We want a floor-mounted four-axis SCARA robot arm in our range. Our customers are machine builders who bolt it into their own cells to load machines, pack cases and assemble things. Count on 200 a year. It needs 850 mm of reach, 20 kg at the tool with gripper, and at least 180 mm of vertical stroke. The base joint should swing ±150° and the elbow ±130°, and a builder must be able to set a narrower hard limit on the base. With a light gripper I want 320°/s at the base, 500°/s at the elbow and 2 m/s up and down. The tool should turn a 0.4 kg·m² load half a turn in 0.6 s. Repeatability is ±0.03 mm.

It has to drop into existing cells: four M12 bolts on a 200 mm square at the floor, and an ISO 9409-1-63-4-M6 tool face. Keep it under 65 kg, and under 1,050 mm high with the tool fully up. It runs indoors in dry factories from our own cabinet: 200 V three-phase servo drives, 2.3 kW in all, from a 200 to 240 V supply. Builders also need 24 signal wires and four air lines at 5.9 bar near the tool. Nothing may hang outside the arm between base and forearm, because it gets caught. If power fails, or air and power together, a loaded tool must not drop.

The arm without its cabinet should cost us about €9,000 to build, with tooling spread over the first 600. How it's made and who makes it is up to you.

## Design

**What 20 kg at 850 mm asks**

The tool shaft and what lifts with it come to about 4.25 kg, so the lift carries 24.25 × 9.81 = 238 N. With 20 kg, I limit the lift to 8 m/s². The moving load alone then tilts the shoulder by 24.2 × 17.8 × 0.85 = 366 N·m. With the links I estimate 488 N·m there and 251 N·m at the elbow.

**Design decisions**

1. **Lift only the tool shaft.** A column that lifts the whole arm would move about 54 kg instead of 24 kg. The lift therefore sits at the end of the outer link.

2. **Links of 350 and 500 mm.** The outer link holds a row of drives between elbow and tool shaft. An even 425/425 split would take 75 mm out of that row.

3. **Hollow joints.** A servo beside each joint would leave the cables to go round it, outside. Instead, a frameless motor drives a size 32 strain-wave reducer, and the harness rises through a 27 mm sleeve on the axis. These reducers have almost no backlash, which repeatability needs, and their crossed-roller bearings carry the tilt.
   - At 4,800 rpm input, 80:1 gives 360°/s at the shoulder; 100:1 would give only 288.
   - 50:1 gives 576°/s at the elbow; 80:1 would give 360.
   - Both joints share reducer size, bearings, seals and encoder, which serves the price.
   - The wave generator's thrust reverses in braking, so a snap ring holds the shaft in its front bearing.

4. **A flange under the elbow.** The reducer is 142 mm across and the inner link's neck 120 mm. A turned flange inside the lower cover steps from one to the other.

5. **Rack and pinion for the lift.** A screw of 20 mm lead would need 6,000 rpm for 2 m/s. A 24-tooth, module 1 pinion behind an 18:54 belt needs 2,000 / (π × 24) × 3 × 60 = 4,800 rpm at the motor. A sprung bronze pad presses the rack into mesh with 123 N, against the 238 × tan 20° = 87 N that parts the teeth under the loaded weight.

6. **Air carries the weight.** Without it the motor would spend 238 of its 300 N on holding. A 32 mm cylinder with a 12 mm rod gives 691 mm² × 0.35 MPa = 242 N. Above the tool shaft its 276 mm would bring the arm to about 1,190 mm, so it stands beside the rack. The motor's brake holds 1.3 × 3 / 0.012 = 325 N without air.

7. **Roll through a ball spline.** The shaft slides through a rotating nut, so the roll motor stays on the link. A 5:1 gearhead and an 18:60 belt give 16.7:1. The limit of 20 N·m pulls the belt with 20 / 0.0477 = 419 N, of its 535 N.

8. **Stops that crush.** A bolt head under the inner link meets a steel block on the pedestal through a nylon pad. The empty arm at full speed brings an estimated 200 J. A 15 mm pad crushes at about 13 kN over 12 mm and would take only 155 J, so the shoulder's pads are 25 mm thick and crush over 20 mm, which takes 13 × 20 = 260 J. They cost 5° of swing each way and leave 10° to spare. Four more places on the pedestal, each a boss with the fixed stop's screw and dowel holes, take a builder's own narrower stops. The elbow has padded stops too, with 15 mm pads.

9. **Closed boxes.** The inner link has a cast deck under its covers. The outer frame is closed below by a screwed 4.76 mm plate, which comes down to reach the roll belt.

10. **A harness that only twists.** Its lines pack to about 20 mm and are clamped three times. Between clamps they hang slack, over 0.51 m at the shoulder and 0.42 m at the elbow: 160 / 0.51 = 314°/m and 147 / 0.42 = 350°/m. A 240 V supply rectifies to 340 V and rises to about 400 V in braking, so the power socket is rated 600 V.

**What each axis needs and has**

- **Shoulder:** at 350°/s² on both joints the load alone asks 24.2 × 0.85 × 1.35 × 6.1 = 169 N·m. Links, rotor and the average over a work cycle are still to be worked out. The reducer gives 395 peak and 153 rated; the motor's rated 3.2 × 80 = 256 N·m lies above the 153. The bearing takes 580 N·m of tilt.
- **Elbow:** I estimate 166 of 214 N·m peak. A steady 200°/s swing of the shoulder asks an estimated 68 of 71 rated.
- **Lift:** 24.2 × 8 = 194 N to accelerate when balanced, against 300 rated and 900 peak.
- **Roll:** half a turn in 0.6 s asks 0.4 × 35 = 14 N·m, against 20 peak.

**Making 200 a year**

- **Pedestal, inner link, outer frame, yoke:** sand-cast A356, milled at the seats. Over 600 arms, die-casting tools of this size don't pay. The shapes need draft, cores with openings, and machining stock.
- **Large outer covers:** formed ABS, routed. They need leaning walls and wide radii, and cost one mould each instead of an injection tool.
- **Inner link covers, encoder covers, lugs:** printed PA12, which needs no tool and allows screw seats in the shell.
- **Support plates, motor housings, pulleys:** turned 6061, with bores cut concentric.
- **Shafts and gears:** 42CrMo4 rotor shafts, a case-hardened 16MnCr5 pinion and a C45 rack rod.
- **Plates, brackets, lids:** laser-cut sheet, bent where needed.
- **Bought:** reducers, motors, encoders, bearings, ball spline, belts, cylinder, tank, valves, sockets, screws.

**Putting it together and getting back in**

1. Build the shoulder drive on its support plate. Lower it into the pedestal, then fit trim ring and stop block.
2. Bolt the inner link to the reducer from above; add cable sleeve and harness bracket.
3. On the bench, fill the outer frame: elbow drive (plate first, then reducer from below and motor from above), rack unit, lift motor, cylinder, ball spline, roll drive, tank. Fit the lower covers, then yoke, tool flange and top collar.
4. Set the outer link on the neck and screw it from below.
5. Draw in the harness, clamp and plug it, then close the covers.
6. Master both hinges with a 5 mm pin through reamed holes, the shoulder with its cover off.

For service, the belly plate and belt cover slide down the rods and open the roll belt and both belts' tension screws. Two M10 eyebolt holes lie under the shoulder cover.

**Check against the brief**

| Target | Verdict |
|---|---|
| Reach 850 mm | met: 350 + 500 |
| Payload 20 kg | not yet shown: with the load centred on the tool shaft, at reduced speed and acceleration, the shoulder bearing carries 574 of 580 N·m and the elbow 68 of 71, both estimated |
| Stroke 180 mm | met: 200 used, 225 between bumpers |
| Swing ±150°, ±130° | met: ±160°, ±147° |
| Narrower hard limit | holes provided: four places with the fixed stop's screw and dowel holes, in bosses like its own, where a stop like the fixed one ends the swing at about -110°, -72°, -4° or 34° from the front; a crash on a stop added there is to be tested |
| 320°/s, 500°/s, 2 m/s, light gripper | met: 360, 575, 2.3 |
| Half turn in 0.6 s | met by calculation: about 0.5 s |
| Repeatability ±0.03 mm | to be tested |
| Floor bolts, tool face | met: four M12 on a 200 mm square; four M6 on a 63 mm circle |
| Under 65 kg | met: 55 kg estimated, before the harness |
| Under 1,050 mm | met: 918 mm at the upper bumper |
| 200 V, 2.3 kW | met: 1,000 + 600 + 400 + 300 W |
| 24 wires, four air lines | met in number, with 6 mm lines for 5.9 bar; they end at a plate on the outer link, 421 mm behind the tool shaft, and the builder leads them on from there. Is that near enough for your customers? |
| Nothing outside, base to forearm | met: the harness runs through both joints |
| No drop | at rest met by calculation: the brake holds 325 N against 238 N; stopping a tool that moves down without air takes 431 of the lift motor's 900 N, and a cabinet that buffers its supply. Can yours? |
| €9,000 | not costed: parts, work and tooling must be priced before release; sand castings, formed and printed covers and shared joint parts serve it |

**Weak spots still open**

- If brake and cylinder together stop a loaded down stroke, I estimate 574 N·m at the shoulder bearing, against 580. That holds for a load centred on the tool shaft and leaves out the lift motor; about 14 mm further out passes the limit. When power fails, the buffered stop keeps the brake open until the tool rests. If the signal cable is cut, the brake closes at once, and the shorted lift motor brakes too; more than 6 / 0.85 = 7 N from it passes the limit. The shoulder needs a stronger output bearing, or the lift a gentler brake.
- With 20 kg the shoulder is held to 200°/s, and the elbow's reducer has an estimated 3 N·m left of its rated 71, to be confirmed with weighed parts.
- The loaded arm brings an estimated 150 J to the shoulder's 260 J pad, and the empty arm at full speed 200 J. The empty arm's elbow gives way and takes part of it; this needs a crash test. The test must also show that such tall pads don't fold. A motor still driving adds up to 395 × 20 / 131 = 60 J, which leaves the pad no reserve, so it must be bigger. A crushed pad is renewed.
- With the tool partly down and an elbow pad crushed, the yoke's joint can reach the pedestal once the elbow passes about -150.5°. A wider elbow stop block must end the swing sooner.
- Above 123 / tan 20° = 338 N of lift force the rack leaves its pressed mesh and leans on its bushes, which have 0.1 mm of play; the teeth engage about 2 mm deep and stay in mesh.
- At 8 m/s² over 200 mm the loaded shaft can reach 1.26 m/s. It then brings 19 J to a 3 mm bumper: at least 19 / 0.003 = 6.3 kN, where the shoulder bearing takes at most 580 / 0.85 = 682 N. A much longer damper must replace it, also to be tested.
- If air and power both fail in a loaded down stroke at that speed, the brake alone would slow it by only (325 - 238) / 24.2 = 3.6 m/s². Stopping would take 0.22 m, so the bumper could end the stroke. Your cabinet must therefore buffer its drives and its 24 V and 5 V supplies for at least 0.3 s. The lift motor stops the tool in 1.26 / 8 = 0.16 s with the brake still open, and holds it until the brake has closed. At 8 m/s² that takes 24.2 × 17.8 = 431 N of the motor's 900 without air, and keeps the shoulder at 488 N·m. If the cable to the arm is cut together with the air, no buffer helps, and the bumper can still end the stroke; the new damper must take that too.
- The roll belt passes one boss by only 1.8 mm, at a milled flat; a running test must show that it stays clear.

**What release waits for**

The arm is released only with a cabinet that has the buffered stop, because that keeps a moving tool from running on to its end. The place of the user plate and the buffer in your cabinet need your answer before release too, and the weak spots their changes.

design.py (build123d, millimetres) builds the pieces and their assembly, and ends with product, the parts list, where each made piece names the folder of its shop programs. Its other words: bodies: what moves as one, the first standing still; joins: how the copies of a body hold; joints: a tree, each at 0 in the pose drawn; stops: copies that meet at the end of a range; couples: gears, screws, belts and cables; cables: drawn only; order: each copy with the way it comes from, and how far; show: about six seconds of the product at work; stands: false if it is held, hung or bolted down; mounted: what a wall, door or bench holds; in_place: wound, tied or threaded where it sits; yearly: how many are made in a year; spec: the ratings, loads, sizes and flows of such a product; drives: what moves each axis; tools: tool points with their payload; unit: two parts of one bought reducer or screw. Part 1 of 5:

FILE: design.py
"""Four-axis SCARA robot: 850 mm reach, 20 kg payload, rack-driven and air-balanced lift."""

import math
from bisect import bisect
from collections import namedtuple
from functools import cache
from itertools import accumulate

from build123d import *


# Links, covers and the yoke have their origin on their joint's axis, level with the bench, with +x toward the next axis.
INNER_LENGTH, OUTER_LENGTH = 350, 500
FRONT, SHOULDER_POSE, ELBOW_POSE = 270, -126, 94
SHOULDER_RANGE, ELBOW_RANGE, ROLL_RANGE = 160, 147, 360

PITCH = {3: 0.5, 4: 0.7, 5: 0.8, 6: 1.0, 8: 1.25, 10: 1.5, 12: 1.75}
CLEAR = {3: 3.4, 4: 4.5, 5: 5.5, 6: 6.6, 8: 9, 12: 14}
COUNTERBORE = {3: 6, 4: 8, 5: 9.5, 6: 11, 8: 15}
CAP_HEAD = {3: (5.5, 2.5), 4: (7, 3), 5: (8.5, 4), 6: (10, 5), 8: (13, 6), 12: (18, 10)}
BUTTON_HEAD = {3: (5.7, 1.65, 2), 4: (7.6, 2.2, 2.5), 5: (9.5, 2.75, 3)}
SUNK_HEAD, PIPE_THREAD = 2.24, (9.73, 0.907)  # ISO 10642; G1/8
LEAD_IN, CAST_BLEND = 0.5, 3
EDGE_BREAK = 0.4  # the chamfer on the castings' machined edges that a hand meets
THIN_SHEET, SHEET, PLATE, RING_SHEET, BRACKET_SHEET = 1.21, 1.9, 3.04, 3.04, 4.76

Holes = namedtuple("Holes", "name kind d depth places fine", defaults=[0])
Socket = namedtuple("Socket", "flange collar body screws pins pin_d sleeve", defaults=[1.2, None])
Stop = namedtuple("Stop", "size tongue dowels pad")


def polar(r, angle):
    return r * math.cos(math.radians(angle)), r * math.sin(math.radians(angle))


def circle(pcd, count, start=0):
    return [polar(pcd / 2, start + 360 * k / count) for k in range(count)]


def corners(dx, dy):
    return [(x, y) for x in (-dx, dx) for y in (-dy, dy)]


def both_sides(*points):
    return [(x, side * y) for x, y in points for side in (1, -1)]


def about(centre, points):
    return [(centre[0] + x, centre[1] + y) for x, y in points]


def on(points, z, way=1):
    """Mouths of holes in a level face that looks up (1) or down (-1)."""
    return [Plane((x, y, z), x_dir=(1, 0, 0), z_dir=(0, 0, way)) for x, y in points]


def on_side(points, y, way=1):
    """Mouths of holes at (x, z) in an upright face that looks along +y (1) or -y (-1)."""
    return [Plane((x, y, z), x_dir=(1, 0, 0), z_dir=(0, way, 0)) for x, z in points]


def radial(d, angle, z):
    return Plane((*polar(d / 2, angle), z), x_dir=(0, 0, 1), z_dir=(*polar(1, angle), 0))


# Shoulder and elbow drives: z runs from the reducer's output face toward the motor
Drive = namedtuple("Drive", "od out_pcd out_m race spline_od spline_pcd spline_m teeth_d width spline_w stack plate_od plate_pcd plate_screws hub out_ring spline_ring ratio face")
SHOULDER = Drive(142, 132, 6, 118, 110, 100, 5, 82, 42, 17, 50, 172, 158, 12, 16, 112, 86, 80, 370)
ELBOW = SHOULDER._replace(stack=30, plate_od=146, plate_pcd=134, plate_screws=8, hub=33, ratio=50, face=505)
DRIVES = (SHOULDER, ELBOW)
REDUCER_SCREWS, FLEX_FLANGE, HUB_RECESS, SPLINE_RECESS = 12, 3, 4, 3
CORD, GROOVE_WIDTH, GROOVE_DEPTH = 1.5, 2, 1.15
ROTOR_BEARING, PLATE_SEAL, HUB_SEAL = (40, 52, 7), (40, 50, 4), (38, 48, 4)
TRACK_RELIEF = 0.15  # the seals' tracks lie at the low end of h11, so that bearing and wave generator pass over them untouched
# A snap ring SW 40, DIN 9925, holds the shaft in its front bearing against the wave generator's thrust, which reverses in braking.
SNAP_RING, SNAP_RING_GAP, SNAP_GROOVE = (38.5, 43.1, 1.5), 3, 1.6  # bore, outside and thickness as fitted; the groove's width
PLATE_BODY, HOUSING_RECESS, RING_SHOULDER = 13, 2, 47
ELBOW_PILOT, ELBOW_FLANGE = 122, 8
# The elbow's reducer is wider than the inner link's neck: it stands on a flange inside the lower cover, whose boss is screwed into the neck.
OUTPUT_FLANGE, OUTPUT_BOSS, OUTPUT_SCREW_SEAT, NECK_PCD = (148, 11), (110, 17), 4.5, 96
PILOT_PLAY, SLIP, BOND_GAP, HUB_PRESS = 0.14, 0.03, 0.04, 0.04
JOURNAL_PRESS, RING_PRESS, RING_SLIP = 0.01, 0.02, 0.02  # bearing seats k5, N7 and H7
WAVE_SPRING = (45.5, 51.5, 0.5, 2)  # bore, outside, thickness and fitted height; 3.5 high when free
SHAFT_BORE, SHAFT_NOSE, SHAFT_SHOULDER, SHAFT_COLLAR, SHAFT_TIP, WAVE_GAP = 32, 38, (43.6, 2), 46, -5.5, 3
WAVE_KEY, WAVE_KEY_SUNK = (5, 3, 10), 1.8
ROTOR_BORE, ROTOR_OD, STATOR_BORE, STATOR_OD, END_TURNS, END_TURNS_OD, STACK_GAP, LEAD_ROOM = 44, 58.6, 60, 94, 9, 86, 12, 14
HOUSING_OD, HOUSING_FLANGE, HOUSING_PCD, HOUSING_END, HOUSING_RELIEF = 104, (120, 6), 112, 12, END_TURNS_OD + 5
ENCODER_RING, ENCODER_HEAD, ENCODER_SCREWS = (56, 6), (29, 40, 7, 70), [polar(35, 90 + k) for k in (-25, 25)]
CAP_OD, CAP_HEIGHT, CAP_WALL, CAP_FLANGE, CAP_SCREWS = 87, 22, 2, 3, circle(95, 3, 30)
MOTOR_LEAD, ENCODER_LEAD, LEAD_HOLE, ENCODER_WINDOW = polar(32.5, 180), polar(34.5, 90), 8, (16, 11.4, 1)
# The leads' plugs, each of a size of its own: width and depth of the socket, its height, and the height of the plug over it
MOTOR_PLUG, ENCODER_PLUG, BRAKE_PLUG, USER_LEAD_PLUG, SHROUD, PLUG_BACK = (16, 16), (14, 8), (8, 8), (20, 8), 10, 8
PLUG_HIGH, MOTOR_SOCKET_HOLE, MOTOR_SOCKET_DEEP, BARB = SHROUD + PLUG_BACK, 14.2, 10, 0.5
SLEEVE_OD, SLEEVE_BORE, SLEEVE_FLANGE, SLEEVE_SEAT, SLEEVE_SCREWS, SLEEVE_PAST = 30, 27, (64, 4), 40, circle(54, 3), 14
SLEEVE_GUIDE, GUIDE_OD, GUIDE_Z = SLEEVE_OD + 0.5, 44, (9, 14.5)
# Harness clamps: a saddle and a cap are screwed shut round a split rubber grommet, which they squeeze onto the packed lines, 20.2 across
GROMMET_BORE, GROMMET_WAIST, GROMMET_OD, GROMMET_LIP, GROMMET_HOLE = 19.5, 26.5, 30, 2, 32
GRIP_BORE, GRIP_WIDTH, GRIP_THICK, GRIP_GAP, SADDLE_DEPTH, GRIP_CAP_DEPTH = 26, 46, 9.53, 1, 23, 17
GRIP_SCREWS_X, SADDLE_SCREWS, SADDLE_INSERT, SADDLE_BOSS = (-18.5, 18.5), [(-10, -18), (10, -18)], (4, 6), 9
EARTH_LUG, EARTH_BARREL, EARTH_WASHER, EARTH_STUD = (4.3, 8, 0.8), (7.5, 3.6, 9), (4.3, 8, 0.5), (4, 12)
DOWEL, OUTPUT_DOWEL, STOP_DOWEL, STOP_DOWEL_PRESS = (6, 16), (4, 16), (8, 24), 0.03
# Each axis is mastered by turning it against a ground 5 mm pin in two reamed holes. The shoulder's holes meet at +90 degrees, and take the pin from
# above with the shoulder cover off; the elbow's meet with the arm stretched, and take it through the lower cover's tail
MASTER_PIN, MASTER_WAY, SHOULDER_MASTER_AT, ELBOW_MASTER_Z = 5, 10, (116, 42), 500.5


def plate_back(drive):
    return drive.width + PLATE_BODY


def front_seat(drive):
    return plate_back(drive) - ROTOR_BEARING[2]


def snap_seat(drive):
    return front_seat(drive) - SNAP_RING[2]


def stack_start(drive):
    return plate_back(drive) + STACK_GAP


def rear_seat(drive):
    return stack_start(drive) + drive.stack + LEAD_ROOM


def housing_end(drive):
    return rear_seat(drive) + HOUSING_END


def plate_circle(drive):
    return circle(drive.plate_pcd, drive.plate_screws, 180 / drive.plate_screws)


def plate_dowel(drive):
    return [(drive.plate_pcd / 2, 0)]


def output_circle(drive):
    return circle(drive.out_pcd, REDUCER_SCREWS, 15)


def output_dowel(drive):
    return [(drive.out_pcd / 2, 0)]


def spline_circle(drive):
    return circle(drive.spline_pcd, REDUCER_SCREWS, 15)


HOUSING_SCREWS, NECK_SCREWS, NECK_DOWEL = circle(HOUSING_PCD, 6), circle(NECK_PCD, REDUCER_SCREWS, 15), [(NECK_PCD / 2, 0)]

# Pedestal; its front is toward -y
COLUMN_D, COLUMN_BORE, PEDESTAL_TOP = 224, 196, 361
LOBES = [(240, 110, 96), (270, 113.5, 98), (300, 119.5, 101), (325, 126, 106), (347, 134, 116)]
LOBE_RIM, LOBE_GAP = (PEDESTAL_TOP, 135, 117), 41
FOOT_HALF, FOOT_DRAFT, FOOT_CORNER, FOOT_EDGE, FOOT_ROOT, FOOT_BLEND = 121, 2.5, 10, 11, 20, 8
FOOT_BOLTS, FOOT_SEAT, FOOT_SCOOP, FOOT_SCOOP_AT = corners(100, 100), 11, 100, 178
FOOT_BOLT, FOOT_WASHER = (12, 30), (13, 24, 2.5)
FOOT_DOWELS = [(-70, 105), (70, 105)]
LEDGE_TOP, LEDGE_UNDER, LEDGE_BORE = SHOULDER.face - plate_back(SHOULDER) - HOUSING_RECESS, 298, 136
FLOOR_RECESS, FLOOR_PLATE_D, FLOOR_SCREWS = (216, 6), 215, circle(207, 4, 45)
HATCH_ARC, HATCH_Z, HATCH_CORNER, HATCH_MARGIN = 84, (30, 162), 6, 8  # the hatch lies on the column and is not let into it
HATCH_WINDOW = (110, 100, 10)
PANEL_Y, PANEL_Z, PANEL_SIZE, PANEL_WINDOW = 118, 120, (120, 168, 6), (96, 144, 8)
PANEL_SCREWS = [(x, z) for x in (-54, 54) for z in (-72, 0, 72)]
# Round panel sockets; the three differ in shell and insert, so that no cable fits another's socket
SIGNAL_SOCKET, USER_SOCKET = Socket(30, 24, 18, 23, ((11, 8),)), Socket(38, 33, 24, 30, ((17, 16), (9, 8)))
# The power socket has the flange and screw pattern of MIL-DTL-5015, shell size 28; each pin stands in an insulating sleeve (diameter, height)
POWER_SOCKET = Socket(50.8, 44.5, 40, 39.7, ((30, 12), (15, 6)), pin_d=2, sleeve=(4, 2.5))
SOCKET_FLANGE, SOCKET_HIGH, SOCKET_BEHIND, SOCKET_PIN_ROOT = 2.5, 12, 16, 5
PANEL_SOCKETS = {POWER_SOCKET: (-22, -46), SIGNAL_SOCKET: (25, -48), USER_SOCKET: (23, -2)}
PANEL_UNIONS, PANEL_EARTHS = [(x, 60) for x in (-32, -16, 0, 16, 32)], [(x, 36) for x in (4, 16, 28, 40)]
PANEL_REGULATOR, REGULATOR_NECK, REGULATOR_DEPTH, REGULATOR_SCREWS = (-23, 10), 24, 40, [(0, -22), (0, 22)]
EARTH_PAD_AT, EARTH_PAD_Y, EARTH_PAD = (-28, 152), -86, (22, 22, 5)
TRIM_RING, TRIM_SCREWS = (202, 150), circle(187, 4, 45)
DOG_RADIUS, DOG_ANGLE, DOG_BOLT, DOG_BOSS, DOG_BOSS_Z = 131, 38, (10, 20, 16, 6.4), 20, 370
# The shoulder's stop block ends under the dog's boss, so that only the bolt's head meets it. Its tongue stands on two hardened dowels in the
# line of the blow, on a boss of the pedestal, and carries a nylon pad on each side, which a crash crushes
STOP_RADIUS, STOP_FLOOR, STOP_SCREWS, STOP_ROOT, STOP_PAD, STOP_PAD_BEVEL = 121.5, 3.5, both_sides((-10.5, 9)), 3.3, (20, 7, 25), 2.2
ELBOW_STOP_PAD = (20, 7, 15)
SHOULDER_STOP = Stop((39, 36, 8), (21, 14), [(2.5, 0), (13, 0)], (9, 4.5))
STOP_BOSS_LEVELS = [(17, 318), (0, 339), (0, PEDESTAL_TOP)]
# Two places at the front and one at each side have the same bosses, screw holes and dowel holes. They take the user's own stops, where a cell needs a narrower range.
STOP_BOSSES = [[(-76, 97, 21), (-76, 60, 23)], *[[(side * 97, -76, 21), (side * 97, -39, 23)] for side in (1, -1)], *[[(side * 123, 0, 21), (side * 100, 0, 23)] for side in (1, -1)]]
STOP_PLACE, *SPARE_BLOCKS = [Rot(0, 0, angle) * Pos(STOP_RADIUS, 0, PEDESTAL_TOP) for angle in (FRONT + 180 + DOG_ANGLE, FRONT - 52, FRONT + 52, 0, 180)]
STOP_DOWEL_DEEP = STOP_DOWEL[1] - SHOULDER_STOP.size[2]
BATTERY_BOARD, BATTERY_AT, BATTERY_SCREWS, BOARD, STANDOFF = (66, 110, 3), (-44, 0), corners(28, 50), 1.6, (4.2, 8)
BATTERY_PLUGS = {"cabinet": (0, 45), "arm": (0, -46), "shoulder encoder": (14, -33), "pressure switch": (20, 31)}
CELL_HOLDERS, HOLDER_PEGS, HOLDER_PEG = [(0, 12), (0, -8)], [(-23.2, 6), (23.2, -6)], 2.6  # for AA cells

HATCH_INSET = math.degrees(HATCH_MARGIN / (COLUMN_D / 2))
HATCH_SCREWS = [radial(COLUMN_D, 180 + side * (HATCH_ARC / 2 - HATCH_INSET), z) for side in (-1, 1) for z in (HATCH_Z[0] + HATCH_MARGIN, HATCH_Z[1] - HATCH_MARGIN)]
PEDESTAL_TOP_HOLES = [
    Holes("support plate screws", "tap through", 6, LEDGE_TOP - LEDGE_UNDER, on(plate_circle(SHOULDER), LEDGE_TOP)),
    Holes("support plate dowel", "ream", DOWEL[0], DOWEL[1] / 2, on(plate_dowel(SHOULDER), LEDGE_TOP)),
    Holes("trim ring screws", "tap", 3, 7, on(TRIM_SCREWS, PEDESTAL_TOP)),
    Holes("stop block screws", "tap", 8, 15, on([tuple((place * Pos(*p)).position)[:2] for place in (STOP_PLACE, *SPARE_BLOCKS) for p in STOP_SCREWS], PEDESTAL_TOP)),
    Holes("stop block dowels", "ream", STOP_DOWEL[0] - STOP_DOWEL_PRESS, STOP_DOWEL_DEEP, on([tuple((place * Pos(*p)).position)[:2] for place in (STOP_PLACE, *SPARE_BLOCKS) for p in SHOULDER_STOP.dowels], PEDESTAL_TOP)),
    Holes("mastering pin", "ream", MASTER_PIN, 10, on([SHOULDER_MASTER_AT], PEDESTAL_TOP)),
]
PEDESTAL_FOOT_HOLES = [
    Holes("foot bolts", "through", CLEAR[FOOT_BOLT[0]], FOOT_ROOT, on(FOOT_BOLTS, 0, -1)),
    Holes("foot dowels", "ream", 8, 9, on(FOOT_DOWELS, 0, -1)),
    Holes("floor plate screws", "tap", 4, 8, on(FLOOR_SCREWS, FLOOR_RECESS[1], -1)),
]
PANEL_HOLES = Holes("connector plate screws", "tap", 4, 9, on_side(about((0, PANEL_Z), PANEL_SCREWS), PANEL_Y))
PEDESTAL_EARTH = Holes("earth screw, through the rear window", "tap", 4, 9, [Plane((EARTH_PAD_AT[0], EARTH_PAD_Y, EARTH_PAD_AT[1]), x_dir=(0, 0, 1), z_dir=(0, 1, 0))])
HATCH_HOLES = Holes("hatch screws", "tap", 4, 8, HATCH_SCREWS)

# Inner link; a level is (inset from the plan, height, fall toward the elbow in degrees)
INNER_PLAN = [(0, 0, 102), (INNER_LENGTH, 0, 77)]
INNER_BOTTOM, INNER_STEP, INNER_RIM, INNER_FLOOR = 375, 403, 456, 383
INNER_BELLY = [(11, INNER_BOTTOM), (6.5, 382), (5, INNER_STEP)]
INNER_WALL = [(0, INNER_STEP), (1, INNER_RIM)]
INNER_CROWN = [(1.3, 466, 1.2), (9, 475, 1.5), (24, 485, 2), (45, 491, 2.6)]
INNER_ROOM = [(19, INNER_FLOOR), (14, 388), (12.5, 406), (8, 414), (8.5, 453), (20, 461), (45, 467)]
# A deck under the covers closes the link into a box; its opening lays bare the hub's screws and the harness bracket
INNER_DECK, RIM_WIDTH, BULKHEAD, DECK_OPENING, DECK_SLOT = (448, 454), 20, (236, 252), 156, (115, 64)
# Eyebolt holes under the shoulder cover, over the centre of mass with the elbow folded to either side and strapped to its stop
LIFTING_EYES, EYE_BOSS, EYE_BOSS_UNDER = both_sides((95, 47)), 24, 430
HUB_D, HUB_PAD, TOWER_D, TOWER_TOP, NECK_D = 194, 150, 136, 486, 120
HUB_UNDER, HUB_INSIDE = SHOULDER.face - HUB_RECESS, SHOULDER.face + SHOULDER.hub
NECK_SEAT, TOWER_INSIDE, TOWER_ROOM, SPOT_FACE = ELBOW.face - OUTPUT_BOSS[1], ELBOW.face - ELBOW.hub, 113, 2
NECK_TOP, MASTER_BOSS, MASTER_BOSS_TOP = NECK_SEAT + HUB_RECESS, 16, 395
LID_D, LID_SEAT, LID_SCREWS = 132, 373, about((INNER_LENGTH, 0), circle(123, 4, 45))
COVER_SEAM, COVER_END, COVER_GAP, COVER_WALL, COVER_SEAT = 128, 246, 0.4, 3, 466
CAP_COVER_SCREWS, LINK_COVER_SCREWS, COVER_BOSS = both_sides((62, 83), (-80, 36)), both_sides((122, 79), (236, 71)), 16
COVER_VENTS, COVER_VENT, COVER_VENT_PITCH, COVER_VENT_Z = 8, (10.5, 2.4), 14.5, 461
ELBOW_STOPS, STOP_POST, STOP_POST_TOP, STOP_POST_LEAN = both_sides((200, 48)), 20, 480, 13
SCOOP_X, SCOOP = 175, [(372, 34), (401, 27)]
BRACKET_X, BRACKET_WIDTH, BRACKET_FOOT, BRACKET_SCREWS, HARNESS_Z = 125, 48, 22, [(-13, -12), (-13, 12)], 428
BRACKET_PAD_AT, BRACKET_PAD, BASE_BRACKET_X = (BRACKET_X - 10, 0), (28, 40, 4), 35

INNER_EARTH = Holes("earth screw", "tap", 4, 8.5, on([(46, 2.5)], HUB_INSIDE))
INNER_TOP_HOLES = [
    Holes("cover screws", "tap", 4, 9, on(CAP_COVER_SCREWS + LINK_COVER_SCREWS, INNER_RIM)),
    Holes("elbow stop bolts", "tap", 8, 22, on(ELBOW_STOPS, STOP_POST_TOP)),
    Holes("shoulder sleeve screws", "tap", 4, 8, on(SLEEVE_SCREWS, HUB_INSIDE)),
    Holes("harness bracket screws", "tap", 3, 7, on(about((BRACKET_X, 0), BRACKET_SCREWS), HUB_INSIDE)),
    Holes("elbow flange screws", "through", CLEAR[6], NECK_SEAT - TOWER_INSIDE + SPOT_FACE, on(about((INNER_LENGTH, 0), NECK_SCREWS), NECK_SEAT)),
    INNER_EARTH,
    Holes("lifting eyes", "tap", 10, 18, on(LIFTING_EYES, INNER_RIM)),
    Holes("elbow flange dowel", "ream", OUTPUT_DOWEL[0], OUTPUT_DOWEL[1] / 2, on(about((INNER_LENGTH, 0), NECK_DOWEL), NECK_SEAT)),
    Holes("way for the mastering pin", "through", MASTER_WAY, INNER_RIM - EYE_BOSS_UNDER, on([SHOULDER_MASTER_AT], INNER_RIM)),
]
INNER_UNDER_HOLES = [
    Holes("shoulder reducer screws", "through", CLEAR[SHOULDER.out_m], SHOULDER.hub, on(output_circle(SHOULDER), SHOULDER.face, -1)),
    Holes("elbow screw seats", "flat", COUNTERBORE[6], SPOT_FACE, on(about((INNER_LENGTH, 0), NECK_SCREWS), TOWER_INSIDE - SPOT_FACE, -1)),
    Holes("elbow sleeve screws", "tap", 4, 8, on(about((INNER_LENGTH, 0), SLEEVE_SCREWS), TOWER_INSIDE, -1)),
    Holes("lid screws", "tap", 3, 5.5, on(LID_SCREWS, LID_SEAT, -1)),
    Holes("shoulder dog bolt", "tap", DOG_BOLT[0], 22.5, on([polar(DOG_RADIUS, DOG_ANGLE)], DOG_BOSS_Z, -1)),
    Holes("shoulder reducer dowel", "ream", OUTPUT_DOWEL[0], OUTPUT_DOWEL[1] / 2, on(output_dowel(SHOULDER), SHOULDER.face, -1)),
    Holes("mastering pin", "ream through", MASTER_PIN, MASTER_BOSS_TOP - INNER_BOTTOM, on([SHOULDER_MASTER_AT], INNER_BOTTOM, -1)),
]

# Outer link
NOSE_R, TAIL_X, TAIL_Y, TAIL_R = 75, -60, 51, 45
OUTER_PLAN = [(OUTER_LENGTH, 0, NOSE_R), (TAIL_X, TAIL_Y, TAIL_R), (TAIL_X, -TAIL_Y, TAIL_R)]
SIDE_ANGLE = math.degrees(math.asin((TAIL_R - NOSE_R) / math.hypot(OUTER_LENGTH - TAIL_X, TAIL_Y)) + math.atan2(TAIL_Y, OUTER_LENGTH - TAIL_X))
SEAM, BAND, UNDERSIDE = 570, 552, 490
HOOD_LEAN, HOOD_WALL, HOOD_MID, HOOD_GAP, HOOD_BLEND, RECESS_BLEND = 7, 3, 540, 0.4, 25, 8
HOOD_CROWN = [
    (-115, 118, 670, 2.3), (-80, 120, 687, 2.3), (-30, 118, 697, 2.3), (40, 111, 699, 2.3), (150, 103, 693, 2.3), (280, 94, 680, 2.4), (400, 86, 665, 2.5),
    (470, 82, 656, 2.5), (505, 79, 651, 2.5), (535, 72, 641, 2.5), (555, 61, 623, 2.5), (569, 46, 599, 2.4), (577, 28, 569, 2.3)]
VENT_WIDTH, VENT_CUTTER, VENT_DEPTH = 1.6, 40, 5
SIDE_VENT_PITCH, SIDE_VENT_RUN = 33, 4
SIDE_VENTS = [(622 + 3.7 * row, 128 + SIDE_VENT_PITCH * k) for row in range(7) for k in range(7 - row)]
TAIL_VENTS, TAIL_VENT_ARC = [602 + 3.9 * k for k in range(14)], (102, 165)
USER_X, USER_Z, USER_PLATE, USER_RECESS, USER_WINDOW = 79, 687, (134, 62, 12), (140, 68, 15), (98, 54, 6)
USER_SCREWS, USER_SOCKET_AT, USER_BUTTON, USER_UNIONS = corners(59, 22), (-24, 0), (9, 20), [(33, y) for y in (-21, -7, 7, 21)]
USER_INSERT, USER_INSERT_FLANGE = 4.8, (7, 0.8)
UNION_PITCH, UNION_THREAD, UNION_HOLE, UNION_NUT, UNION_HEAD, UNION_PORT, UNION_BEHIND = 0.75, 7, 8.3, (10, 3), 4, (5, 5), 14
TRAY_LEAN, TRAY_INSET, TRAY_WALL, TRAY_EDGE, TRAY_GAP = 11, 2, 2.5, 5, 0.8
PAN_D, PAN_Z, PAN_LEAN = 96, 478, 25
TRAY_SIDE_X, TRAY_SIDE_Z = (86, 305, 458), 500
TRAY_INSIDE = UNDERSIDE + TRAY_WALL
# The belly plate closes the frame's channel into a box, and the belt cover fills the rest of the lower cover's opening.
BELLY_X, BELLY_THICK, BELLY_INSET, BELLY_CORNER, BELLY_GAP = (170, 404), 4.76, 19, 8, 0.5
BELLY_SCREW_INSET, BELLY_BOLT_X, BELLY_SCREW_PITCH, BELLY_BOSS = 25, 325, 68, 13
BELT_COVER_SCREWS, FRAME_EARTH_AT = both_sides((436, 18)), (66, -58)
SKIRT, DECK_UNDER, DECK, PAD_UNDER, PAD_SEAT, PAD = 495, 524, 532, 520, 522, 534
FRAME_ROOM = [(19, DECK), (16, DECK + 3), (12, BAND), (11, SEAM)]
FRAME_POCKET = [(22.5, SKIRT), (23.5, DECK_UNDER - 3), (26.5, DECK_UNDER)]
# The elbow's motor is screwed on a ring over the deck, and its reducer lies in a room under it, for which the skirt is notched
ELBOW_RING, ELBOW_STEP, ELBOW_PAD = 151, (170, 539), ELBOW.face + plate_back(ELBOW) + HOUSING_RECESS - ELBOW_FLANGE
REDUCER_ROOM, REDUCER_ROOM_DRAFT, SKIRT_NOTCH = 159, 5.5, (72, 513)
ELBOW_STOP, ELBOW_STOP_X, LEG, STOP_LEG = Stop((40, 37, 11), None, both_sides((10, 9)), (10, 7)), 144, 14, (44, 40, 6)
# The tail's lugs lie outside the inner link's end, where a driver reaches their screws on the finished arm.
LUG_X, LUG_Y, LUG_INSET, LUG, LUG_WAY, INSERT = 418, 40, 23, (20, 12, 6), 10, (5, 8)
JUNCTION_BOARD, JUNCTION_AT, JUNCTION_SCREWS, JUNCTION_Z = (84, 62, 3), (120, -31), corners(37, 26), 542
JUNCTION_PLUGS = {"base": (-26, 0), "elbow encoder": (-22, -22), "button": (-24, 22), "brake": (24, 21), "roll encoder": (2, 6), "lift encoder": (22, -22)}


def wall_point(x, inset, z, side=1, lean=0):
    """A place on the outer link's straight side, looking outward; lean tips it down."""
    out = Vector(*polar(1, side * (90 - SIDE_ANGLE)), 0)
    along = Vector(*polar(1, -side * SIDE_ANGLE), 0)
    origin = Vector(OUTER_LENGTH, 0, z) + out * (NOSE_R - inset) + along * (x - OUTER_LENGTH)
    return Plane(origin, x_dir=along, z_dir=out * math.cos(math.radians(lean)) - Vector(0, 0, math.sin(math.radians(lean))))


def tray_inset(z, behind=0):
    """How far the lower cover's face, or what lies that far behind it, stands in from the plan."""
    return TRAY_INSET + (BAND - z) * math.tan(math.radians(TRAY_LEAN)) + behind / math.cos(math.radians(TRAY_LEAN))


def hood_inset(z, behind=0):
    return (z - SEAM) * math.tan(math.radians(HOOD_LEAN)) + behind / math.cos(math.radians(HOOD_LEAN))


LUG_PLACES = [Plane((TAIL_X - TAIL_R + LUG_INSET, side * LUG_Y, SEAM), x_dir=(0, 1, 0), z_dir=(-1, 0, 0)) for side in (1, -1)] + [wall_point(LUG_X, LUG_INSET, SEAM, side) for side in (1, -1)]
LUG_FRAMES = [Plane(p.origin, x_dir=p.z_dir, z_dir=(0, 0, 1)) for p in LUG_PLACES]
LUG_SCREWS = [(p.origin.X, p.origin.Y) for p in LUG_PLACES]
TRAY_SIDE_SCREWS = [wall_point(x, tray_inset(TRAY_SIDE_Z, TRAY_WALL), TRAY_SIDE_Z, side, TRAY_LEAN) for x in TRAY_SIDE_X for side in (1, -1)]
BELLY_BOLTS, BELLY_SCREWS = ([tuple(wall_point(BELLY_BOLT_X + k * BELLY_SCREW_PITCH, BELLY_SCREW_INSET, 0, side).origin)[:2] for k in steps for side in (1, -1)] for steps in ([0], [-2, -1, 1]))

# Lift: motor, belt, pinion, round rack and air balancer
LIFT_UP, LIFT_DOWN = 3, 222
ROD_X, ROD_D, ROD_Z, ROD_FLATS, ROD_FLATS_Z = 385, 20, (440, 874), 17, (456, 471)
CYLINDER_AT, CYLINDER_D, CYLINDER_TOP, CYLINDER_COVER, CYLINDER_FLATS, CYLINDER_HEAD, PISTON_ROD = (378, -35), 33.6, 810, 38, 35, 20, 12
CYLINDER_BORE, CYLINDER_STROKE, CYLINDER_FLOOR, CYLINDER_FOOT, PISTON = 32, 240, PAD + 14, 22, 10
CYLINDER_PILOT, CYLINDER_SCREWS = (18, 3), corners(10, 10)  # a pilot and four screws fix the cylinder with its port toward the elbow
# The balancer's air swings between the cylinder and a tank beside it, through 8 mm tube; a relief valve on the tank holds its force down
TANK_AT, TANK_Z, TANK, TANK_WALL, TANK_FEET, TANK_PORTS, TANK_PORT_TOP = (151, 40), 576, (60, 162, 14), 1.5, [(-40, 0), (40, 0)], (-40, 56, 10), 36
AIR_FITTING, SUPPLY_FITTING, RELIEF_VALVE = (14, 20, 6), (8, 14, 2.5), (14, 24, 5)  # across, height and bore
MODULE, PINION_TEETH, PINION_Z, PINION_FACE, BACKLASH, RACK_GAPS = 1, 24, 600, 14, 0.02, range(-4, 75)
RACK_PITCH_LINE = ROD_D / 2 - MODULE
PINION_X = ROD_X - RACK_PITCH_LINE - MODULE * PINION_TEETH / 2
PINION_BEARING, PINION_SEAT, PINION_SPACER, PINION_COLLAR, PINION_KEY, PINION_KEY_SUNK = (15, 32, 9), 10, 6, 20, (5, 5, 22), 3
BLOCK_X, BLOCK_Y, BLOCK_STEP, BLOCK_TOP, BLOCK_CORNER, BLOCK_SHOULDER, PINION_ROOM = (337, 426), (-16, 34), (368, 625), 637, 8, 27, (30, 6)
BLOCK_SCREWS, BLOCK_DOWELS, NIPPLE_AT = [(x, y) for x in (345, 416) for y in (-8, 27)], [(360, -8), (370, 27)], (353, 0)
BUSH_OD, BUSH_LENGTH, BUSH_FLANGE, BUSH_PRESS, BUSH_PLAY = 25, 25, (30, 6), 0.04, 0.1
BUSH_RELIEF, BUSH_RELIEF_AT = 17.5, (-2, 0)  # a channel for the rack's teeth, which so never touch the bronze
# A felt wiper lies behind a lip in each bush's flange. Its groove ends on both sides of the channel, so that it wipes only the rod's smooth part
WIPER_LIP, WIPER_GROOVE, WIPER_TRACK, WIPER_ARC, WIPER_BORE, WIPER_GAP = (22, 1.5), (12, 3), 7, 184, 19.4, 58
# A sprung pad behind the rack holds it in tight mesh with 123 N, more than the 87 N that parts the teeth under the full load
PRESSER_D, PRESSER_PLAY, PRESSER_Z, PRESSER_PLUG = 16, 0.04, (6.5, 23), (18, 1.5, 12)
PRESSER_SPRING, PRESSER_WIRE, PRESSER_COILS, PRESSER_FREE = (10, 16), 1.6, 5.5, 22
BEARING_CAP, BEARING_CAP_SCREWS = (48, 26), circle(40, 3, 60)
BELT_PITCH, BELT_WIDTH, BELT_BACK, BELT_LINE = 5, 15, 1.5, 0.57
BELT_GROOVE_DEPTH, BELT_GROOVE_ROOT, BELT_GROOVE_FLANK, BELT_GROOVE_TIP = 2.2, 1.6, 7, 0.45  # HTD 5M to ISO 13050
MOTOR_TEETH, LIFT_TEETH, ROLL_TEETH, PULLEY_FACE, PULLEY_FLANGE, MOTOR_HUB = 18, 54, 60, 17, 2, (33, 8)
LIFT_PULLEY_HUB, WASHER = (30, 24), (24, 3)
MOTOR_SPIGOT, MOTOR_STAKE, ROLL_FLANGE_BORE, ROLL_FLANGE_SCREWS = 22, (23.5, 0.8), 72, circle(80, 4, 22.5)
SERVO, SERVO_PILOT, SERVO_PCD, SERVO_SHAFT, SERVO_FLAT, SERVO_FLANGE, SERVO_CAP = 60, 50, 70, 14, 1, 7, (46, 24)
LIFT_MOTOR_AT, LIFT_MOTOR_Y, LIFT_MOTOR_LENGTH = (271, 600), 34, 106
SERVO_POWER_AT, SERVO_BRAKE_AT, SERVO_ENCODER_IN = -19, -50, 34
SERVO_KEY, SERVO_KEY_SUNK, SERVO_KEY_AT = (5, 5, 22), 3, 11.5
LIFT_BRACKET, LIFT_BRACKET_TOE, LIFT_FOOT_SCREWS, SLIDE = 70, -30, [(x, y) for x in (-22, 22) for y in (-19, 22)], 4
LIFT_BELT_Y = BLOCK_Y[1] + PINION_SPACER
PINION_END = LIFT_BELT_Y + LIFT_PULLEY_HUB[1] - 0.5
# The frame's wall is milled thinner beside the lift pulley, so that the belt slides right off it: ends, width, wall that is left, and floor
BELT_WAY_X, BELT_WAY, BELT_WAY_WALL, BELT_WAY_Z = (303, 400), 19.05, 6, 555.5
SERVO_SCREWS = circle(SERVO_PCD, 4, 45)

# Roll: motor, planetary head, belt and rotary ball spline
ROLL_MOTOR_AT, ROLL_MOTOR_LENGTH, GEARHEAD_LENGTH, GEARHEAD_RATIO, ROLL_BELT_Z = (201, -29), 76, 50, 5, 498
GEARHEAD_INPUT, ROLL_SHAFT = (24, 20), 25
NUT_OD, NUT_Z, NUT_SCREWS = 44, (512, 585), circle(36, 6)
SPLINE_RING, SPLINE_RING_Z, SPLINE_FLANGE, SPLINE_SCREWS = (56, 51), (522, 575), (80, 7), circle(70, 6, 30)
ROLL_HUB, QUILL_HOLE = 47, 27
# A flat is milled on the belly plate's boss that the roll belt passes: the boss, the flat's distance from its screw, and its upper end
BELT_BOSS, BELT_FLAT, BELT_FLAT_Z = BELLY_SCREWS[-1], 5, ROLL_BELT_Z + PULLEY_FACE + PULLEY_FLANGE

# Quill, yoke and tool flange
QUILL_D, QUILL_BORE, QUILL_END, QUILL_Z, QUILL_GROOVES, QUILL_BALL, QUILL_GROOVE_Z = 25, 14, 18.5, (377, 913), (15, 45, 135, 165, 255, 285), 3.2, 476
QUILL_CAP, QUILL_END_PLAY = (26, 2, 11, 8), 0.01
BELL_OD, BELL_BORE, BELL_WALL = 58, 52, 5
COLLAR_D, COLLAR_Z, COLLAR_CLAMP, COLLAR_SLIT, COLLAR_TURN, COLLAR_SCREWS = 50, (870, 905), 15, 2.4, -70, circle(40, 4, 20)
LOCK_COLLAR, LOCK_COLLAR_Z, LOCK_TURN, BUMPER = (35, 15), 455, -55, (42, 3, 25.6)
YOKE_D, YOKE_BOTTOM_D, YOKE_Z, YOKE_BOWL, YOKE_ARM_Z, YOKE_ARM_ROOT = 76, 52, (414, 445), 434, (431, 441), 30
ROD_BOSS, ROD_BOSS_Z, JOINT_BOSS, JOINT_BOSS_Z, JOINT_BODY, ZERO_PIN, YOKE_BLEND = 32, (428, 453), 20, 446, (17, 28), (-57, 0), 15
# A locknut draws the yoke's inner rings against the quill's shoulder. The retainer's spigot clamps the outer rings, and its flange stands clear of the yoke
YOKE_BEARING, YOKE_BORE, RETAINER_SPIGOT, RETAINER_GAP = (20, 42, 12), 36, 2, 0.5
LOCKNUT, LOCKNUT_PITCH, LOCKNUT_SLOT, LOCKNUT_ROOM = (32, 6), 1, (2, 4), (39, 2.5)
RETAINER, RETAINER_BOSS, RETAINER_SCREWS, RETAINER_SMALL_SCREWS = (74, 4), (42, 8.5), circle(64, 4, 32), circle(64, 4, 77)
# Tool face to ISO 9409-1-63-4-M6
FLANGE_Z, FLANGE, FLANGE_PILOT, FLANGE_PCD = 370, (80, 6), (40, 6.5), 63
FLANGE_HUB, FLANGE_SPIGOT, FLANGE_CLAMP, FLANGE_SLIT, FLANGE_TURN = (53, 40), 26, 21, 3.2, 45
SAW_CUT, SAW_PAST, CLAMP_OFFSET, CLAMP_SEAT, CLAMP_PLAY = 1.5, 8, 18, 14, 0.02
DIMPLE, FLANGE_SET_Z, COLLAR_SET_TURN = (5.2, 1), 14, 55  # the set screws of flange and top collar stand in dimples in the quill
BELL_TOP = COLLAR_Z[0] - BUMPER[1] - LIFT_DOWN
ROLL_HUB_Z = LOCK_COLLAR_Z + LOCK_COLLAR[1] + BUMPER[1] + LIFT_UP
RETAINER_Z = YOKE_Z[1] + RETAINER_GAP
QUILL_SHOULDER = RETAINER_Z - RETAINER_SPIGOT
YOKE_SEAT = QUILL_SHOULDER - 2 * YOKE_BEARING[2]
LOCKNUT_Z = YOKE_SEAT - LOCKNUT[1]
QUILL_THREAD = (LOCKNUT_Z - 1.5, YOKE_SEAT + 1)
YOKE_ROD, YOKE_JOINT = (ROD_X - OUTER_LENGTH, 0), (CYLINDER_AT[0] - OUTER_LENGTH, CYLINDER_AT[1])

ROLL_SLOTS = about(ROLL_MOTOR_AT, SERVO_SCREWS)
LIFT_SLOTS = about((LIFT_MOTOR_AT[0], 0), LIFT_FOOT_SCREWS)
# Machined pads on both faces of the deck: middle, length, width
TANK_SCREWS, BALANCER_SCREWS = about(TANK_AT, TANK_FEET), about(CYLINDER_AT, CYLINDER_SCREWS)
FRAME_PADS = [(ROLL_MOTOR_AT, 68, 68), ((LIFT_MOTOR_AT[0], 5), 80, 76), ((381.5, 9.5), 93, 55), (CYLINDER_AT, 42, 40), *[(p, 24, 24) for p in TANK_SCREWS]]
FRAME_EARTH = Holes("earth screw", "tap", 4, 9, on([FRAME_EARTH_AT], JUNCTION_Z))
FRAME_TOP_HOLES = [
    Holes("support plate screws", "tap through", 6, ELBOW_PAD - DECK, on(plate_circle(ELBOW), ELBOW_PAD)),
    Holes("dowels", "ream", DOWEL[0], DOWEL[1] / 2, on(plate_dowel(ELBOW), ELBOW_PAD) + on(BLOCK_DOWELS, PAD)),
    Holes("spline screws", "tap through", 5, PAD - PAD_UNDER, on(about((OUTER_LENGTH, 0), SPLINE_SCREWS), PAD)),
    Holes("rack housing screws", "through", CLEAR[6], PAD - PAD_UNDER, on(BLOCK_SCREWS, PAD)),
    Holes("tank and cylinder screws", "through", CLEAR[5], PAD - PAD_UNDER, on(TANK_SCREWS + BALANCER_SCREWS, PAD)),
    Holes("junction board screws", "tap", 3, 6, on(about(JUNCTION_AT, JUNCTION_SCREWS), JUNCTION_Z)),
    FRAME_EARTH,
    Holes("cylinder pilot", "through", CYLINDER_PILOT[0], PAD - PAD_UNDER, on([CYLINDER_AT], PAD)),
    Holes("upper cover screws", "through", CLEAR[4], SEAM - DECK_UNDER, on(LUG_SCREWS, SEAM)),
]
FRAME_UNDER_HOLES = [
    Holes("upper cover screw seats", "flat", COUNTERBORE[4], DECK_UNDER + 2 - SKIRT, on(LUG_SCREWS, SKIRT, -1)),
    Holes("stop block screws", "tap", 8, 15, on(about((ELBOW_STOP_X, 0), STOP_SCREWS), TRAY_INSIDE, -1)),
    Holes("stop block dowels", "ream", STOP_DOWEL[0] - STOP_DOWEL_PRESS, STOP_DOWEL_DEEP, on(about((ELBOW_STOP_X, 0), ELBOW_STOP.dowels), TRAY_INSIDE, -1)),
    Holes("belly plate screws", "tap", 5, 13, on(BELLY_BOLTS + BELLY_SCREWS, TRAY_INSIDE, -1)),
    Holes("belt cover screws", "tap", 4, 9, on(BELT_COVER_SCREWS, TRAY_INSIDE, -1)),
    Holes("seats of the drives' screws", "flat", 14, PAD_SEAT - PAD_UNDER, on(ROLL_SLOTS + LIFT_SLOTS + BLOCK_SCREWS + TANK_SCREWS, PAD_UNDER, -1)),
    Holes("seats of the cylinder's screws", "flat", COUNTERBORE[5], PAD_SEAT - PAD_UNDER, on(BALANCER_SCREWS, PAD_UNDER, -1)),
]
FRAME_SIDE_HOLES = Holes("lower cover edge screws", "tap through", 4, 10, TRAY_SIDE_SCREWS)
FRAME_MASTER_HOLE = Holes("mastering pin", "ream through", MASTER_PIN, 17, [radial(2 * (TAIL_R - TAIL_X - tray_inset(ELBOW_MASTER_Z) + 1), 180, ELBOW_MASTER_Z)])


# ---------------------------------------------------------------- features


def turned(profile, mode=Mode.ADD):
    """Revolves a half section, given as (diameter, z), about z."""
    with BuildSketch(Plane.XZ) as section:
        Polygon(*[(d / 2, z) for d, z in profile], align=None)
    revolve(section.sketch, Axis.Z, mode=mode)


def stepped(steps, end, way):
    """A contour from steps of (diameter, z where it starts) to z = end, with a lead-in on each free edge; way: 1 outside, -1 in a bore."""
    points = []
    for k, (d, z0) in enumerate(steps):
        z1 = steps[k + 1][1] if k + 1 < len(steps) else end
        rise = [way * (d - steps[j][0]) if 0 <= j < len(steps) else math.inf for j in (k - 1, k + 1)]
        edge = [min(LEAD_IN, r / 5, (z1 - z0) / 4) for r in rise]
        points += [(d - 2 * way * edge[0], z0), (d, z0 + edge[0])] if rise[0] > 0 else [(d, z0)]
        points += [(d, z1 - edge[1]), (d - 2 * way * edge[1], z1)] if rise[1] > 0 else [(d, z1)]
    return points


Turned = namedtuple("Turned", "outside inside")


def contours(outside, inside, end):
    return Turned(stepped(outside, end, 1), stepped(inside, end, -1) if inside else [(0, outside[0][1]), (0, end)])


def turn(shape):
    turned(shape.outside + shape.inside[::-1])


def rounds(points, d, z0, z1, mode=Mode.ADD, taper=0):
    """Round bosses or bores from z0 to z1; d holds at z0."""
    with BuildSketch(Plane.XY.offset(z0)) as section:
        with Locations(*points):
            Circle(d / 2)
    extrude(section.sketch, z1 - z0, taper=taper, mode=mode)


def slab(centre, size, z0, z1, mode=Mode.ADD, taper=0, plane=Plane.XY):
    """A block or pocket from z0 to z1; size: length, width and corner radius at z0."""
    with BuildSketch(plane.offset(z0)) as section:
        with Locations(centre):
            RectangleRounded(*size) if len(size) > 2 else Rectangle(*size)
    extrude(section.sketch, z1 - z0, taper=taper, mode=mode)


def slots(points, span, d, z0, z1, mode=Mode.SUBTRACT):
    with BuildSketch(Plane.XY.offset(z0)) as section:
        with Locations(*points):
            SlotCenterToCenter(span, d)
    extrude(section.sketch, z1 - z0, mode=mode)

def inside_corners(part, *levels):
    """A casting's sharp hollow edges, or those of them that lie level at the given heights."""
    found = []
    for edge in part.edges():
        spot, box = edge @ 0.5, edge.bounding_box()
        if not levels or any(abs(box.min.Z - z) + box.size.Z < 0.01 for z in levels):
            normals = [face.normal_at(spot) for face in part.faces() if edge in face.edges()]
            if normals[0].get_angle(normals[-1]) > 25 and part.is_inside(spot + (normals[0] - normals[-1]).normalized() * 0.2):
                found.append(edge)
    return found


def pitch_of(holes):
    return holes.fine or PITCH[holes.d]


def spare_depth(holes):
    """How much deeper a blind hole is drilled than it is tapped or reamed."""
    return 3 * pitch_of(holes) if holes.kind == "tap" else 1 if holes.kind == "ream" else 0


def core_size(holes):
    return round(holes.d - pitch_of(holes) + 0.01, 1) if holes.kind.startswith("tap") else round(holes.d - (0.2 if holes.d < 13 else 0.5), 1) if holes.kind.startswith("ream") else holes.d


def drill(*groups):
    down = (Align.CENTER, Align.CENTER, Align.MAX)
    for holes in groups:
        with Locations(*[place.location for place in holes.places]):
            if holes.kind == "sink":
                Cone(0, holes.d / 2, holes.d / 2, align=down, mode=Mode.SUBTRACT)
                continue
            Cylinder(holes.d / 2, holes.depth, align=down, mode=Mode.SUBTRACT)
            if spare_depth(holes):
                Cylinder(core_size(holes) / 2, holes.depth + spare_depth(holes), align=down, mode=Mode.SUBTRACT)


def seat(place, d, depth, lead_in=LEAD_IN):
    """A machined round seat with its lead-in."""
    with BuildPart() as tool:
        turned([(0, 0), (d + 2 * lead_in, 0), (d, -lead_in), (d, -depth), (0, -depth)])
    add(place.location * tool.part, mode=Mode.SUBTRACT)


def outline(circles, inset=0, z=0, fall=0):
    """The face inside a band laid anticlockwise round circles of (x, y, radius)."""
    circles = [(x, y, r - inset) for x, y, r in circles]
    pairs = list(zip(circles, circles[1:] + circles[:1]))
    normals = [math.degrees(math.atan2(b[1] - a[1], b[0] - a[0]) - math.acos((a[2] - b[2]) / math.dist(a[:2], b[:2]))) for a, b in pairs]
    edges = []
    for (a, b), start, end in zip(pairs, normals[-1:] + normals, normals):
        arc = about(a, [polar(a[2], angle) for angle in (start, start + (end - start) % 360 / 2, end)])
        edges += [Edge.make_three_point_arc(*arc), Edge.make_line(arc[2], about(b, [polar(b[2], end)])[0])]
    return Pos(0, 0, z) * Rot(0, fall, 0) * Face(Wire(edges))


def lofted(circles, levels, mode=Mode.ADD, ruled=True):
    loft([outline(circles, *level) for level in levels], ruled=ruled, mode=mode)


def crown_section(x, half, top, n, mid, side_wall, top_wall):
    """An arch across x that springs from height mid, less its wall; n = 2 is an ellipse, more is fuller."""
    power = lambda v, p: math.copysign(abs(round(v, 9)) ** p, v)
    fine = []
    for t in (k * math.pi / 400 for k in range(401)):
        c, s = math.cos(t), math.sin(t)
        out = Vector(0, power(c, 2 - 2 / n) / half, power(s, 2 - 2 / n) / (top - mid)).normalized()
        fine.append(Vector(x, half * power(c, 2 / n) - side_wall * out.Y, mid + (top - mid) * power(s, 2 / n) - top_wall * out.Z))
    run = [0, *accumulate((b - a).length for a, b in zip(fine, fine[1:]))]
    spots = [(bisect(run, s := run[-1] * k / 12) - 1, s) for k in range(1, 12)]
    points = [fine[0], *(fine[i] + (fine[i + 1] - fine[i]) * ((s - run[i]) / (run[i + 1] - run[i])) for i, s in spots), fine[-1]]
    arch = Edge.make_spline(points, [Vector(0, 0, way * run[-1] / 12) for way in (1, -1)], parameters=list(range(13)), scale=False)
    return Wire([arch, Edge.make_line(fine[-1], fine[0])])


def even(rows, count=30):
    """Rows at even steps, on curves that pass through the given ones and never overshoot them."""
    steps = [math.hypot(b[0] - a[0], max(abs(v - u) for u, v in zip(a[1:3], b[1:3]))) for a, b in zip(rows, rows[1:])]
    rates = [[(v - u) / h for u, v in zip(a, b)] for a, b, h in zip(rows, rows[1:], steps)]
    slopes = [rates[0], *([2 * p * q / (p + q) if p * q > 0 else 0 for p, q in zip(a, b)] for a, b in zip(rates, rates[1:])), rates[-1]]
    out = []
    for i in range(count):
        s, k = i * sum(steps) / (count - 1), 0
        while k < len(steps) - 1 and s > steps[k]:
            s, k = s - steps[k], k + 1
        t, h = s / steps[k], steps[k]
        out.append([(1 + 2 * t) * (1 - t) ** 2 * a + t * (1 - t) ** 2 * h * p + t * t * (3 - 2 * t) * b + t * t * (t - 1) * h * q for a, b, p, q in zip(rows[k], rows[k + 1], slopes[k], slopes[k + 1])])
    return out


def crown(rows, mid, wall=0):
    """A smooth vault along x through rows of (x, half width, top, fullness); with wall, the room under it."""
    rows, sections = even(rows), []
    for k, row in enumerate(rows):
        a, b = rows[max(k - 1, 0)], rows[min(k + 1, len(rows) - 1)]
        sections.append(crown_section(*row, mid, *(wall * math.hypot(1, (b[i] - a[i]) / (b[0] - a[0])) for i in (1, 2))))
    return Solid.make_loft(sections)


def pulley_d(teeth):
    return round(teeth * BELT_PITCH / math.pi - 2 * BELT_LINE, 2)


def groove_flank(teeth):
    """One flank of a pulley's groove about +x: the root's centre, the flank's two ends, the tip radius's centre, and where this meets the rim."""
    rim, along = pulley_d(teeth) / 2, Vector(polar(1, BELT_GROOVE_FLANK))
    root, across = Vector(rim - BELT_GROOVE_DEPTH + BELT_GROOVE_ROOT, 0), Vector(-along.Y, along.X)
    beside = root + across * (BELT_GROOVE_ROOT + BELT_GROOVE_TIP)
    tip = beside + along * (math.sqrt((rim - BELT_GROOVE_TIP) ** 2 - beside.dot(across) ** 2) - beside.dot(along))
    return root, root + across * BELT_GROOVE_ROOT, tip - across * BELT_GROOVE_TIP, tip, tip.normalized() * rim


def belt_grooves(teeth, z0, z1):
    """Grooves for an HTD 5M belt, with a round root, flared flanks and rounded tips."""
    root, low, high, _, rim = groove_flank(teeth)
    outside = rim + rim.normalized()
    with BuildSketch() as groove:
        with BuildLine():
            ThreePointArc(low, root - Vector(BELT_GROOVE_ROOT, 0), (low.X, -low.Y))
            side = [Line(low, high), RadiusArc(high, rim, -BELT_GROOVE_TIP), Polyline(rim, outside, (outside.X, 0))]
            mirror(side, Plane.XZ)
        make_face()
    with BuildSketch(Plane.XY.offset(z0)) as section:
        with PolarLocations(0, teeth):
            add(groove.sketch)
    extrude(section.sketch, z1 - z0, dir=(0, 0, 1), mode=Mode.SUBTRACT)


def keyway(d, key, sunk, z):
    """A round-ended keyway in a shaft's +x side, with its middle at z."""
    with BuildSketch(Plane((d / 2 - sunk, 0, z), x_dir=(0, 0, 1), z_dir=(1, 0, 0))) as section:
        SlotOverall(key[2], key[0])
    extrude(section.sketch, key[1], mode=Mode.SUBTRACT)


def threads_of(*groups):
    return [{"male": False, "d": h.d, "pitch": pitch_of(h), "from": list(p.origin), "to": list(p.origin - p.z_dir * h.depth)} for h in groups for p in h.places]


# ---------------------------------------------------------------- pedestal


@cache
def pedestal_foot():
    with BuildPart() as foot:
        with BuildSketch(Plane.XZ):
            with BuildLine():
                root, neck = (COLUMN_D / 2 + FOOT_BLEND, FOOT_ROOT), (COLUMN_D / 2, FOOT_ROOT + FOOT_BLEND)
                Polyline(neck, (0, neck[1]), (0, 0), (1.5 * FOOT_HALF, 0), (1.5 * FOOT_HALF, FOOT_EDGE), root)
                RadiusArc(root, neck, 1.3 * FOOT_BLEND)
            make_face()
        revolve(axis=Axis.Z)
        with BuildSketch() as plan:
            Polygon((-FOOT_HALF, -FOOT_HALF), (FOOT_HALF, -FOOT_HALF), (FOOT_HALF + FOOT_DRAFT, 0), (FOOT_HALF, FOOT_HALF), (-FOOT_HALF, FOOT_HALF), (-FOOT_HALF - FOOT_DRAFT, 0), align=None)
            fillet([v for v in plan.vertices() if abs(v.Y) > 1], FOOT_CORNER)
        extrude(amount=2 * FOOT_ROOT, mode=Mode.INTERSECT)
    return foot.part


@cache
def pedestal_outside():
    oval = lambda z, a, b: Face(Wire.make_ellipse(a, b, Plane.XY.offset(z)))
    with BuildPart() as pedestal:
        loft([oval(*row) for row in LOBES])
        loft([oval(*LOBES[-1]), oval(*LOBE_RIM)])
        with BuildSketch():
            Polygon((0, 0), polar(COLUMN_D, FRONT - LOBE_GAP), polar(COLUMN_D, FRONT + LOBE_GAP), align=None)
        extrude(amount=PEDESTAL_TOP + 1, mode=Mode.SUBTRACT)
        rounds([(0, 0)], COLUMN_D, 0, PEDESTAL_TOP)
        add(pedestal_foot())
        # Pad for the connector plate
        slab((0, PANEL_Z), (PANEL_SIZE[0] + 6, PANEL_SIZE[1] + 6, 9), -PANEL_Y + 32, -PANEL_Y, taper=2, plane=Plane.XZ)
        fillet(inside_corners(pedestal.part), CAST_BLEND)
        for boss in STOP_BOSSES:
            lofted(boss, STOP_BOSS_LEVELS)
    return pedestal.part


@cache
def pedestal_room(stock=0):
    """The cored inside with its two windows; stock narrows the seat that is machined later."""
    seat_d, ledge = SHOULDER.plate_od - 2 * stock, LEDGE_TOP + stock
    with BuildPart() as room:
        turned([(0, -5), (COLUMN_BORE, -5), (COLUMN_BORE, LEDGE_UNDER - 12), (SHOULDER.plate_od, LEDGE_UNDER), (LEDGE_BORE, LEDGE_UNDER),
                (LEDGE_BORE, ledge), (seat_d, ledge), (seat_d, PEDESTAL_TOP + 10), (0, PEDESTAL_TOP + 10)])
        slab((0, PANEL_Z), PANEL_WINDOW, 0, -PANEL_Y - 10, plane=Plane.XZ)
        slab((0, sum(HATCH_Z) / 2), HATCH_WINDOW, 0, -COLUMN_D / 2 - 10, plane=Plane.YZ)
        slab(EARTH_PAD_AT, EARTH_PAD, -EARTH_PAD_Y, COLUMN_D / 2, Mode.SUBTRACT, -8, Plane.XZ)
    return room.part


def make_pedestal():
    with BuildPart() as pedestal:
        add(pedestal_outside())
        add(pedestal_room(), mode=Mode.SUBTRACT)
        seat(on([(0, 0)], PEDESTAL_TOP)[0], SHOULDER.plate_od, PEDESTAL_TOP - LEDGE_TOP, 1)
        rounds([(0, 0)], FLOOR_RECESS[0], 0, FLOOR_RECESS[1], Mode.SUBTRACT)
        rounds(circle(2 * FOOT_SCOOP_AT, 4, 45), FOOT_SCOOP, FOOT_SEAT, FOOT_ROOT, Mode.SUBTRACT)
        drill(*PEDESTAL_TOP_HOLES, *PEDESTAL_FOOT_HOLES, PANEL_HOLES, HATCH_HOLES, PEDESTAL_EARTH)
    return pedestal.part


def make_side_hatch():
    with BuildPart() as hatch:
        with BuildSketch(Plane.XZ.rotated((0, 0, 180 - HATCH_ARC / 2))):
            with Locations((COLUMN_D / 2, HATCH_Z[0])):
                Rectangle(THIN_SHEET, HATCH_Z[1] - HATCH_Z[0], align=Align.MIN)
        revolve(axis=Axis.Z, revolution_arc=HATCH_ARC)
        fillet([e for e in hatch.edges() if e.length < 2 * THIN_SHEET], HATCH_CORNER)
        drill(Holes("screws", "through", CLEAR[4], 4, [p.offset(2) for p in HATCH_SCREWS]))
    return hatch.part


def socket_screws(socket):
    return corners(socket.screws / 2, socket.screws / 2)


def socket_holes(sockets):
    """The openings and the tapped holes for sockets, each with its place."""
    screws = [p for socket, centre in sockets.items() for p in about(centre, socket_screws(socket))]
    return [([centre], socket.body + 0.5) for socket, centre in sockets.items()], Holes("socket screws", "tap through", 3, PLATE, on(screws, PLATE))


PANEL_CUTS = [(PANEL_SCREWS + about(PANEL_REGULATOR, REGULATOR_SCREWS), CLEAR[4]), ([PANEL_REGULATOR], REGULATOR_NECK + 1), (PANEL_UNIONS, UNION_HOLE), *socket_holes(PANEL_SOCKETS)[0]]
PANEL_DRILLED = [socket_holes(PANEL_SOCKETS)[1], Holes("earth studs", "through", EARTH_STUD[0], PLATE, on(PANEL_EARTHS, PLATE))]
FLOOR_TAPS = Holes("harness bracket screws", "tap through", 3, SHEET, on(about((BASE_BRACKET_X, 0), BRACKET_SCREWS), SHEET))


def make_connector_plate():
    with BuildPart() as plate:
        slab((0, 0), PANEL_SIZE, 0, PLATE)
        for points, d in PANEL_CUTS:
            rounds(points, d, 0, PLATE, Mode.SUBTRACT)
        drill(*PANEL_DRILLED)
    return plate.part


def make_floor_plate():
    with BuildPart() as plate:
        rounds([(0, 0)], FLOOR_PLATE_D, 0, SHEET)
        rounds(FLOOR_SCREWS, CLEAR[4], 0, SHEET, Mode.SUBTRACT)
        rounds(about(BATTERY_AT, BATTERY_SCREWS), STANDOFF[0], 0, SHEET, Mode.SUBTRACT)
        drill(FLOOR_TAPS)
    return plate.part


TRIM_HOLES = [Holes("screws", "through", CLEAR[3], RING_SHEET, on(TRIM_SCREWS, RING_SHEET)), Holes("countersinks", "sink", 3 * SUNK_HEAD, 0, on(TRIM_SCREWS, RING_SHEET))]


def make_trim_ring():
    with BuildPart() as ring:
        rounds([(0, 0)], TRIM_RING[0], 0, RING_SHEET)
        rounds([(0, 0)], TRIM_RING[1], 0, RING_SHEET, Mode.SUBTRACT)
        drill(*TRIM_HOLES)
    return ring.part
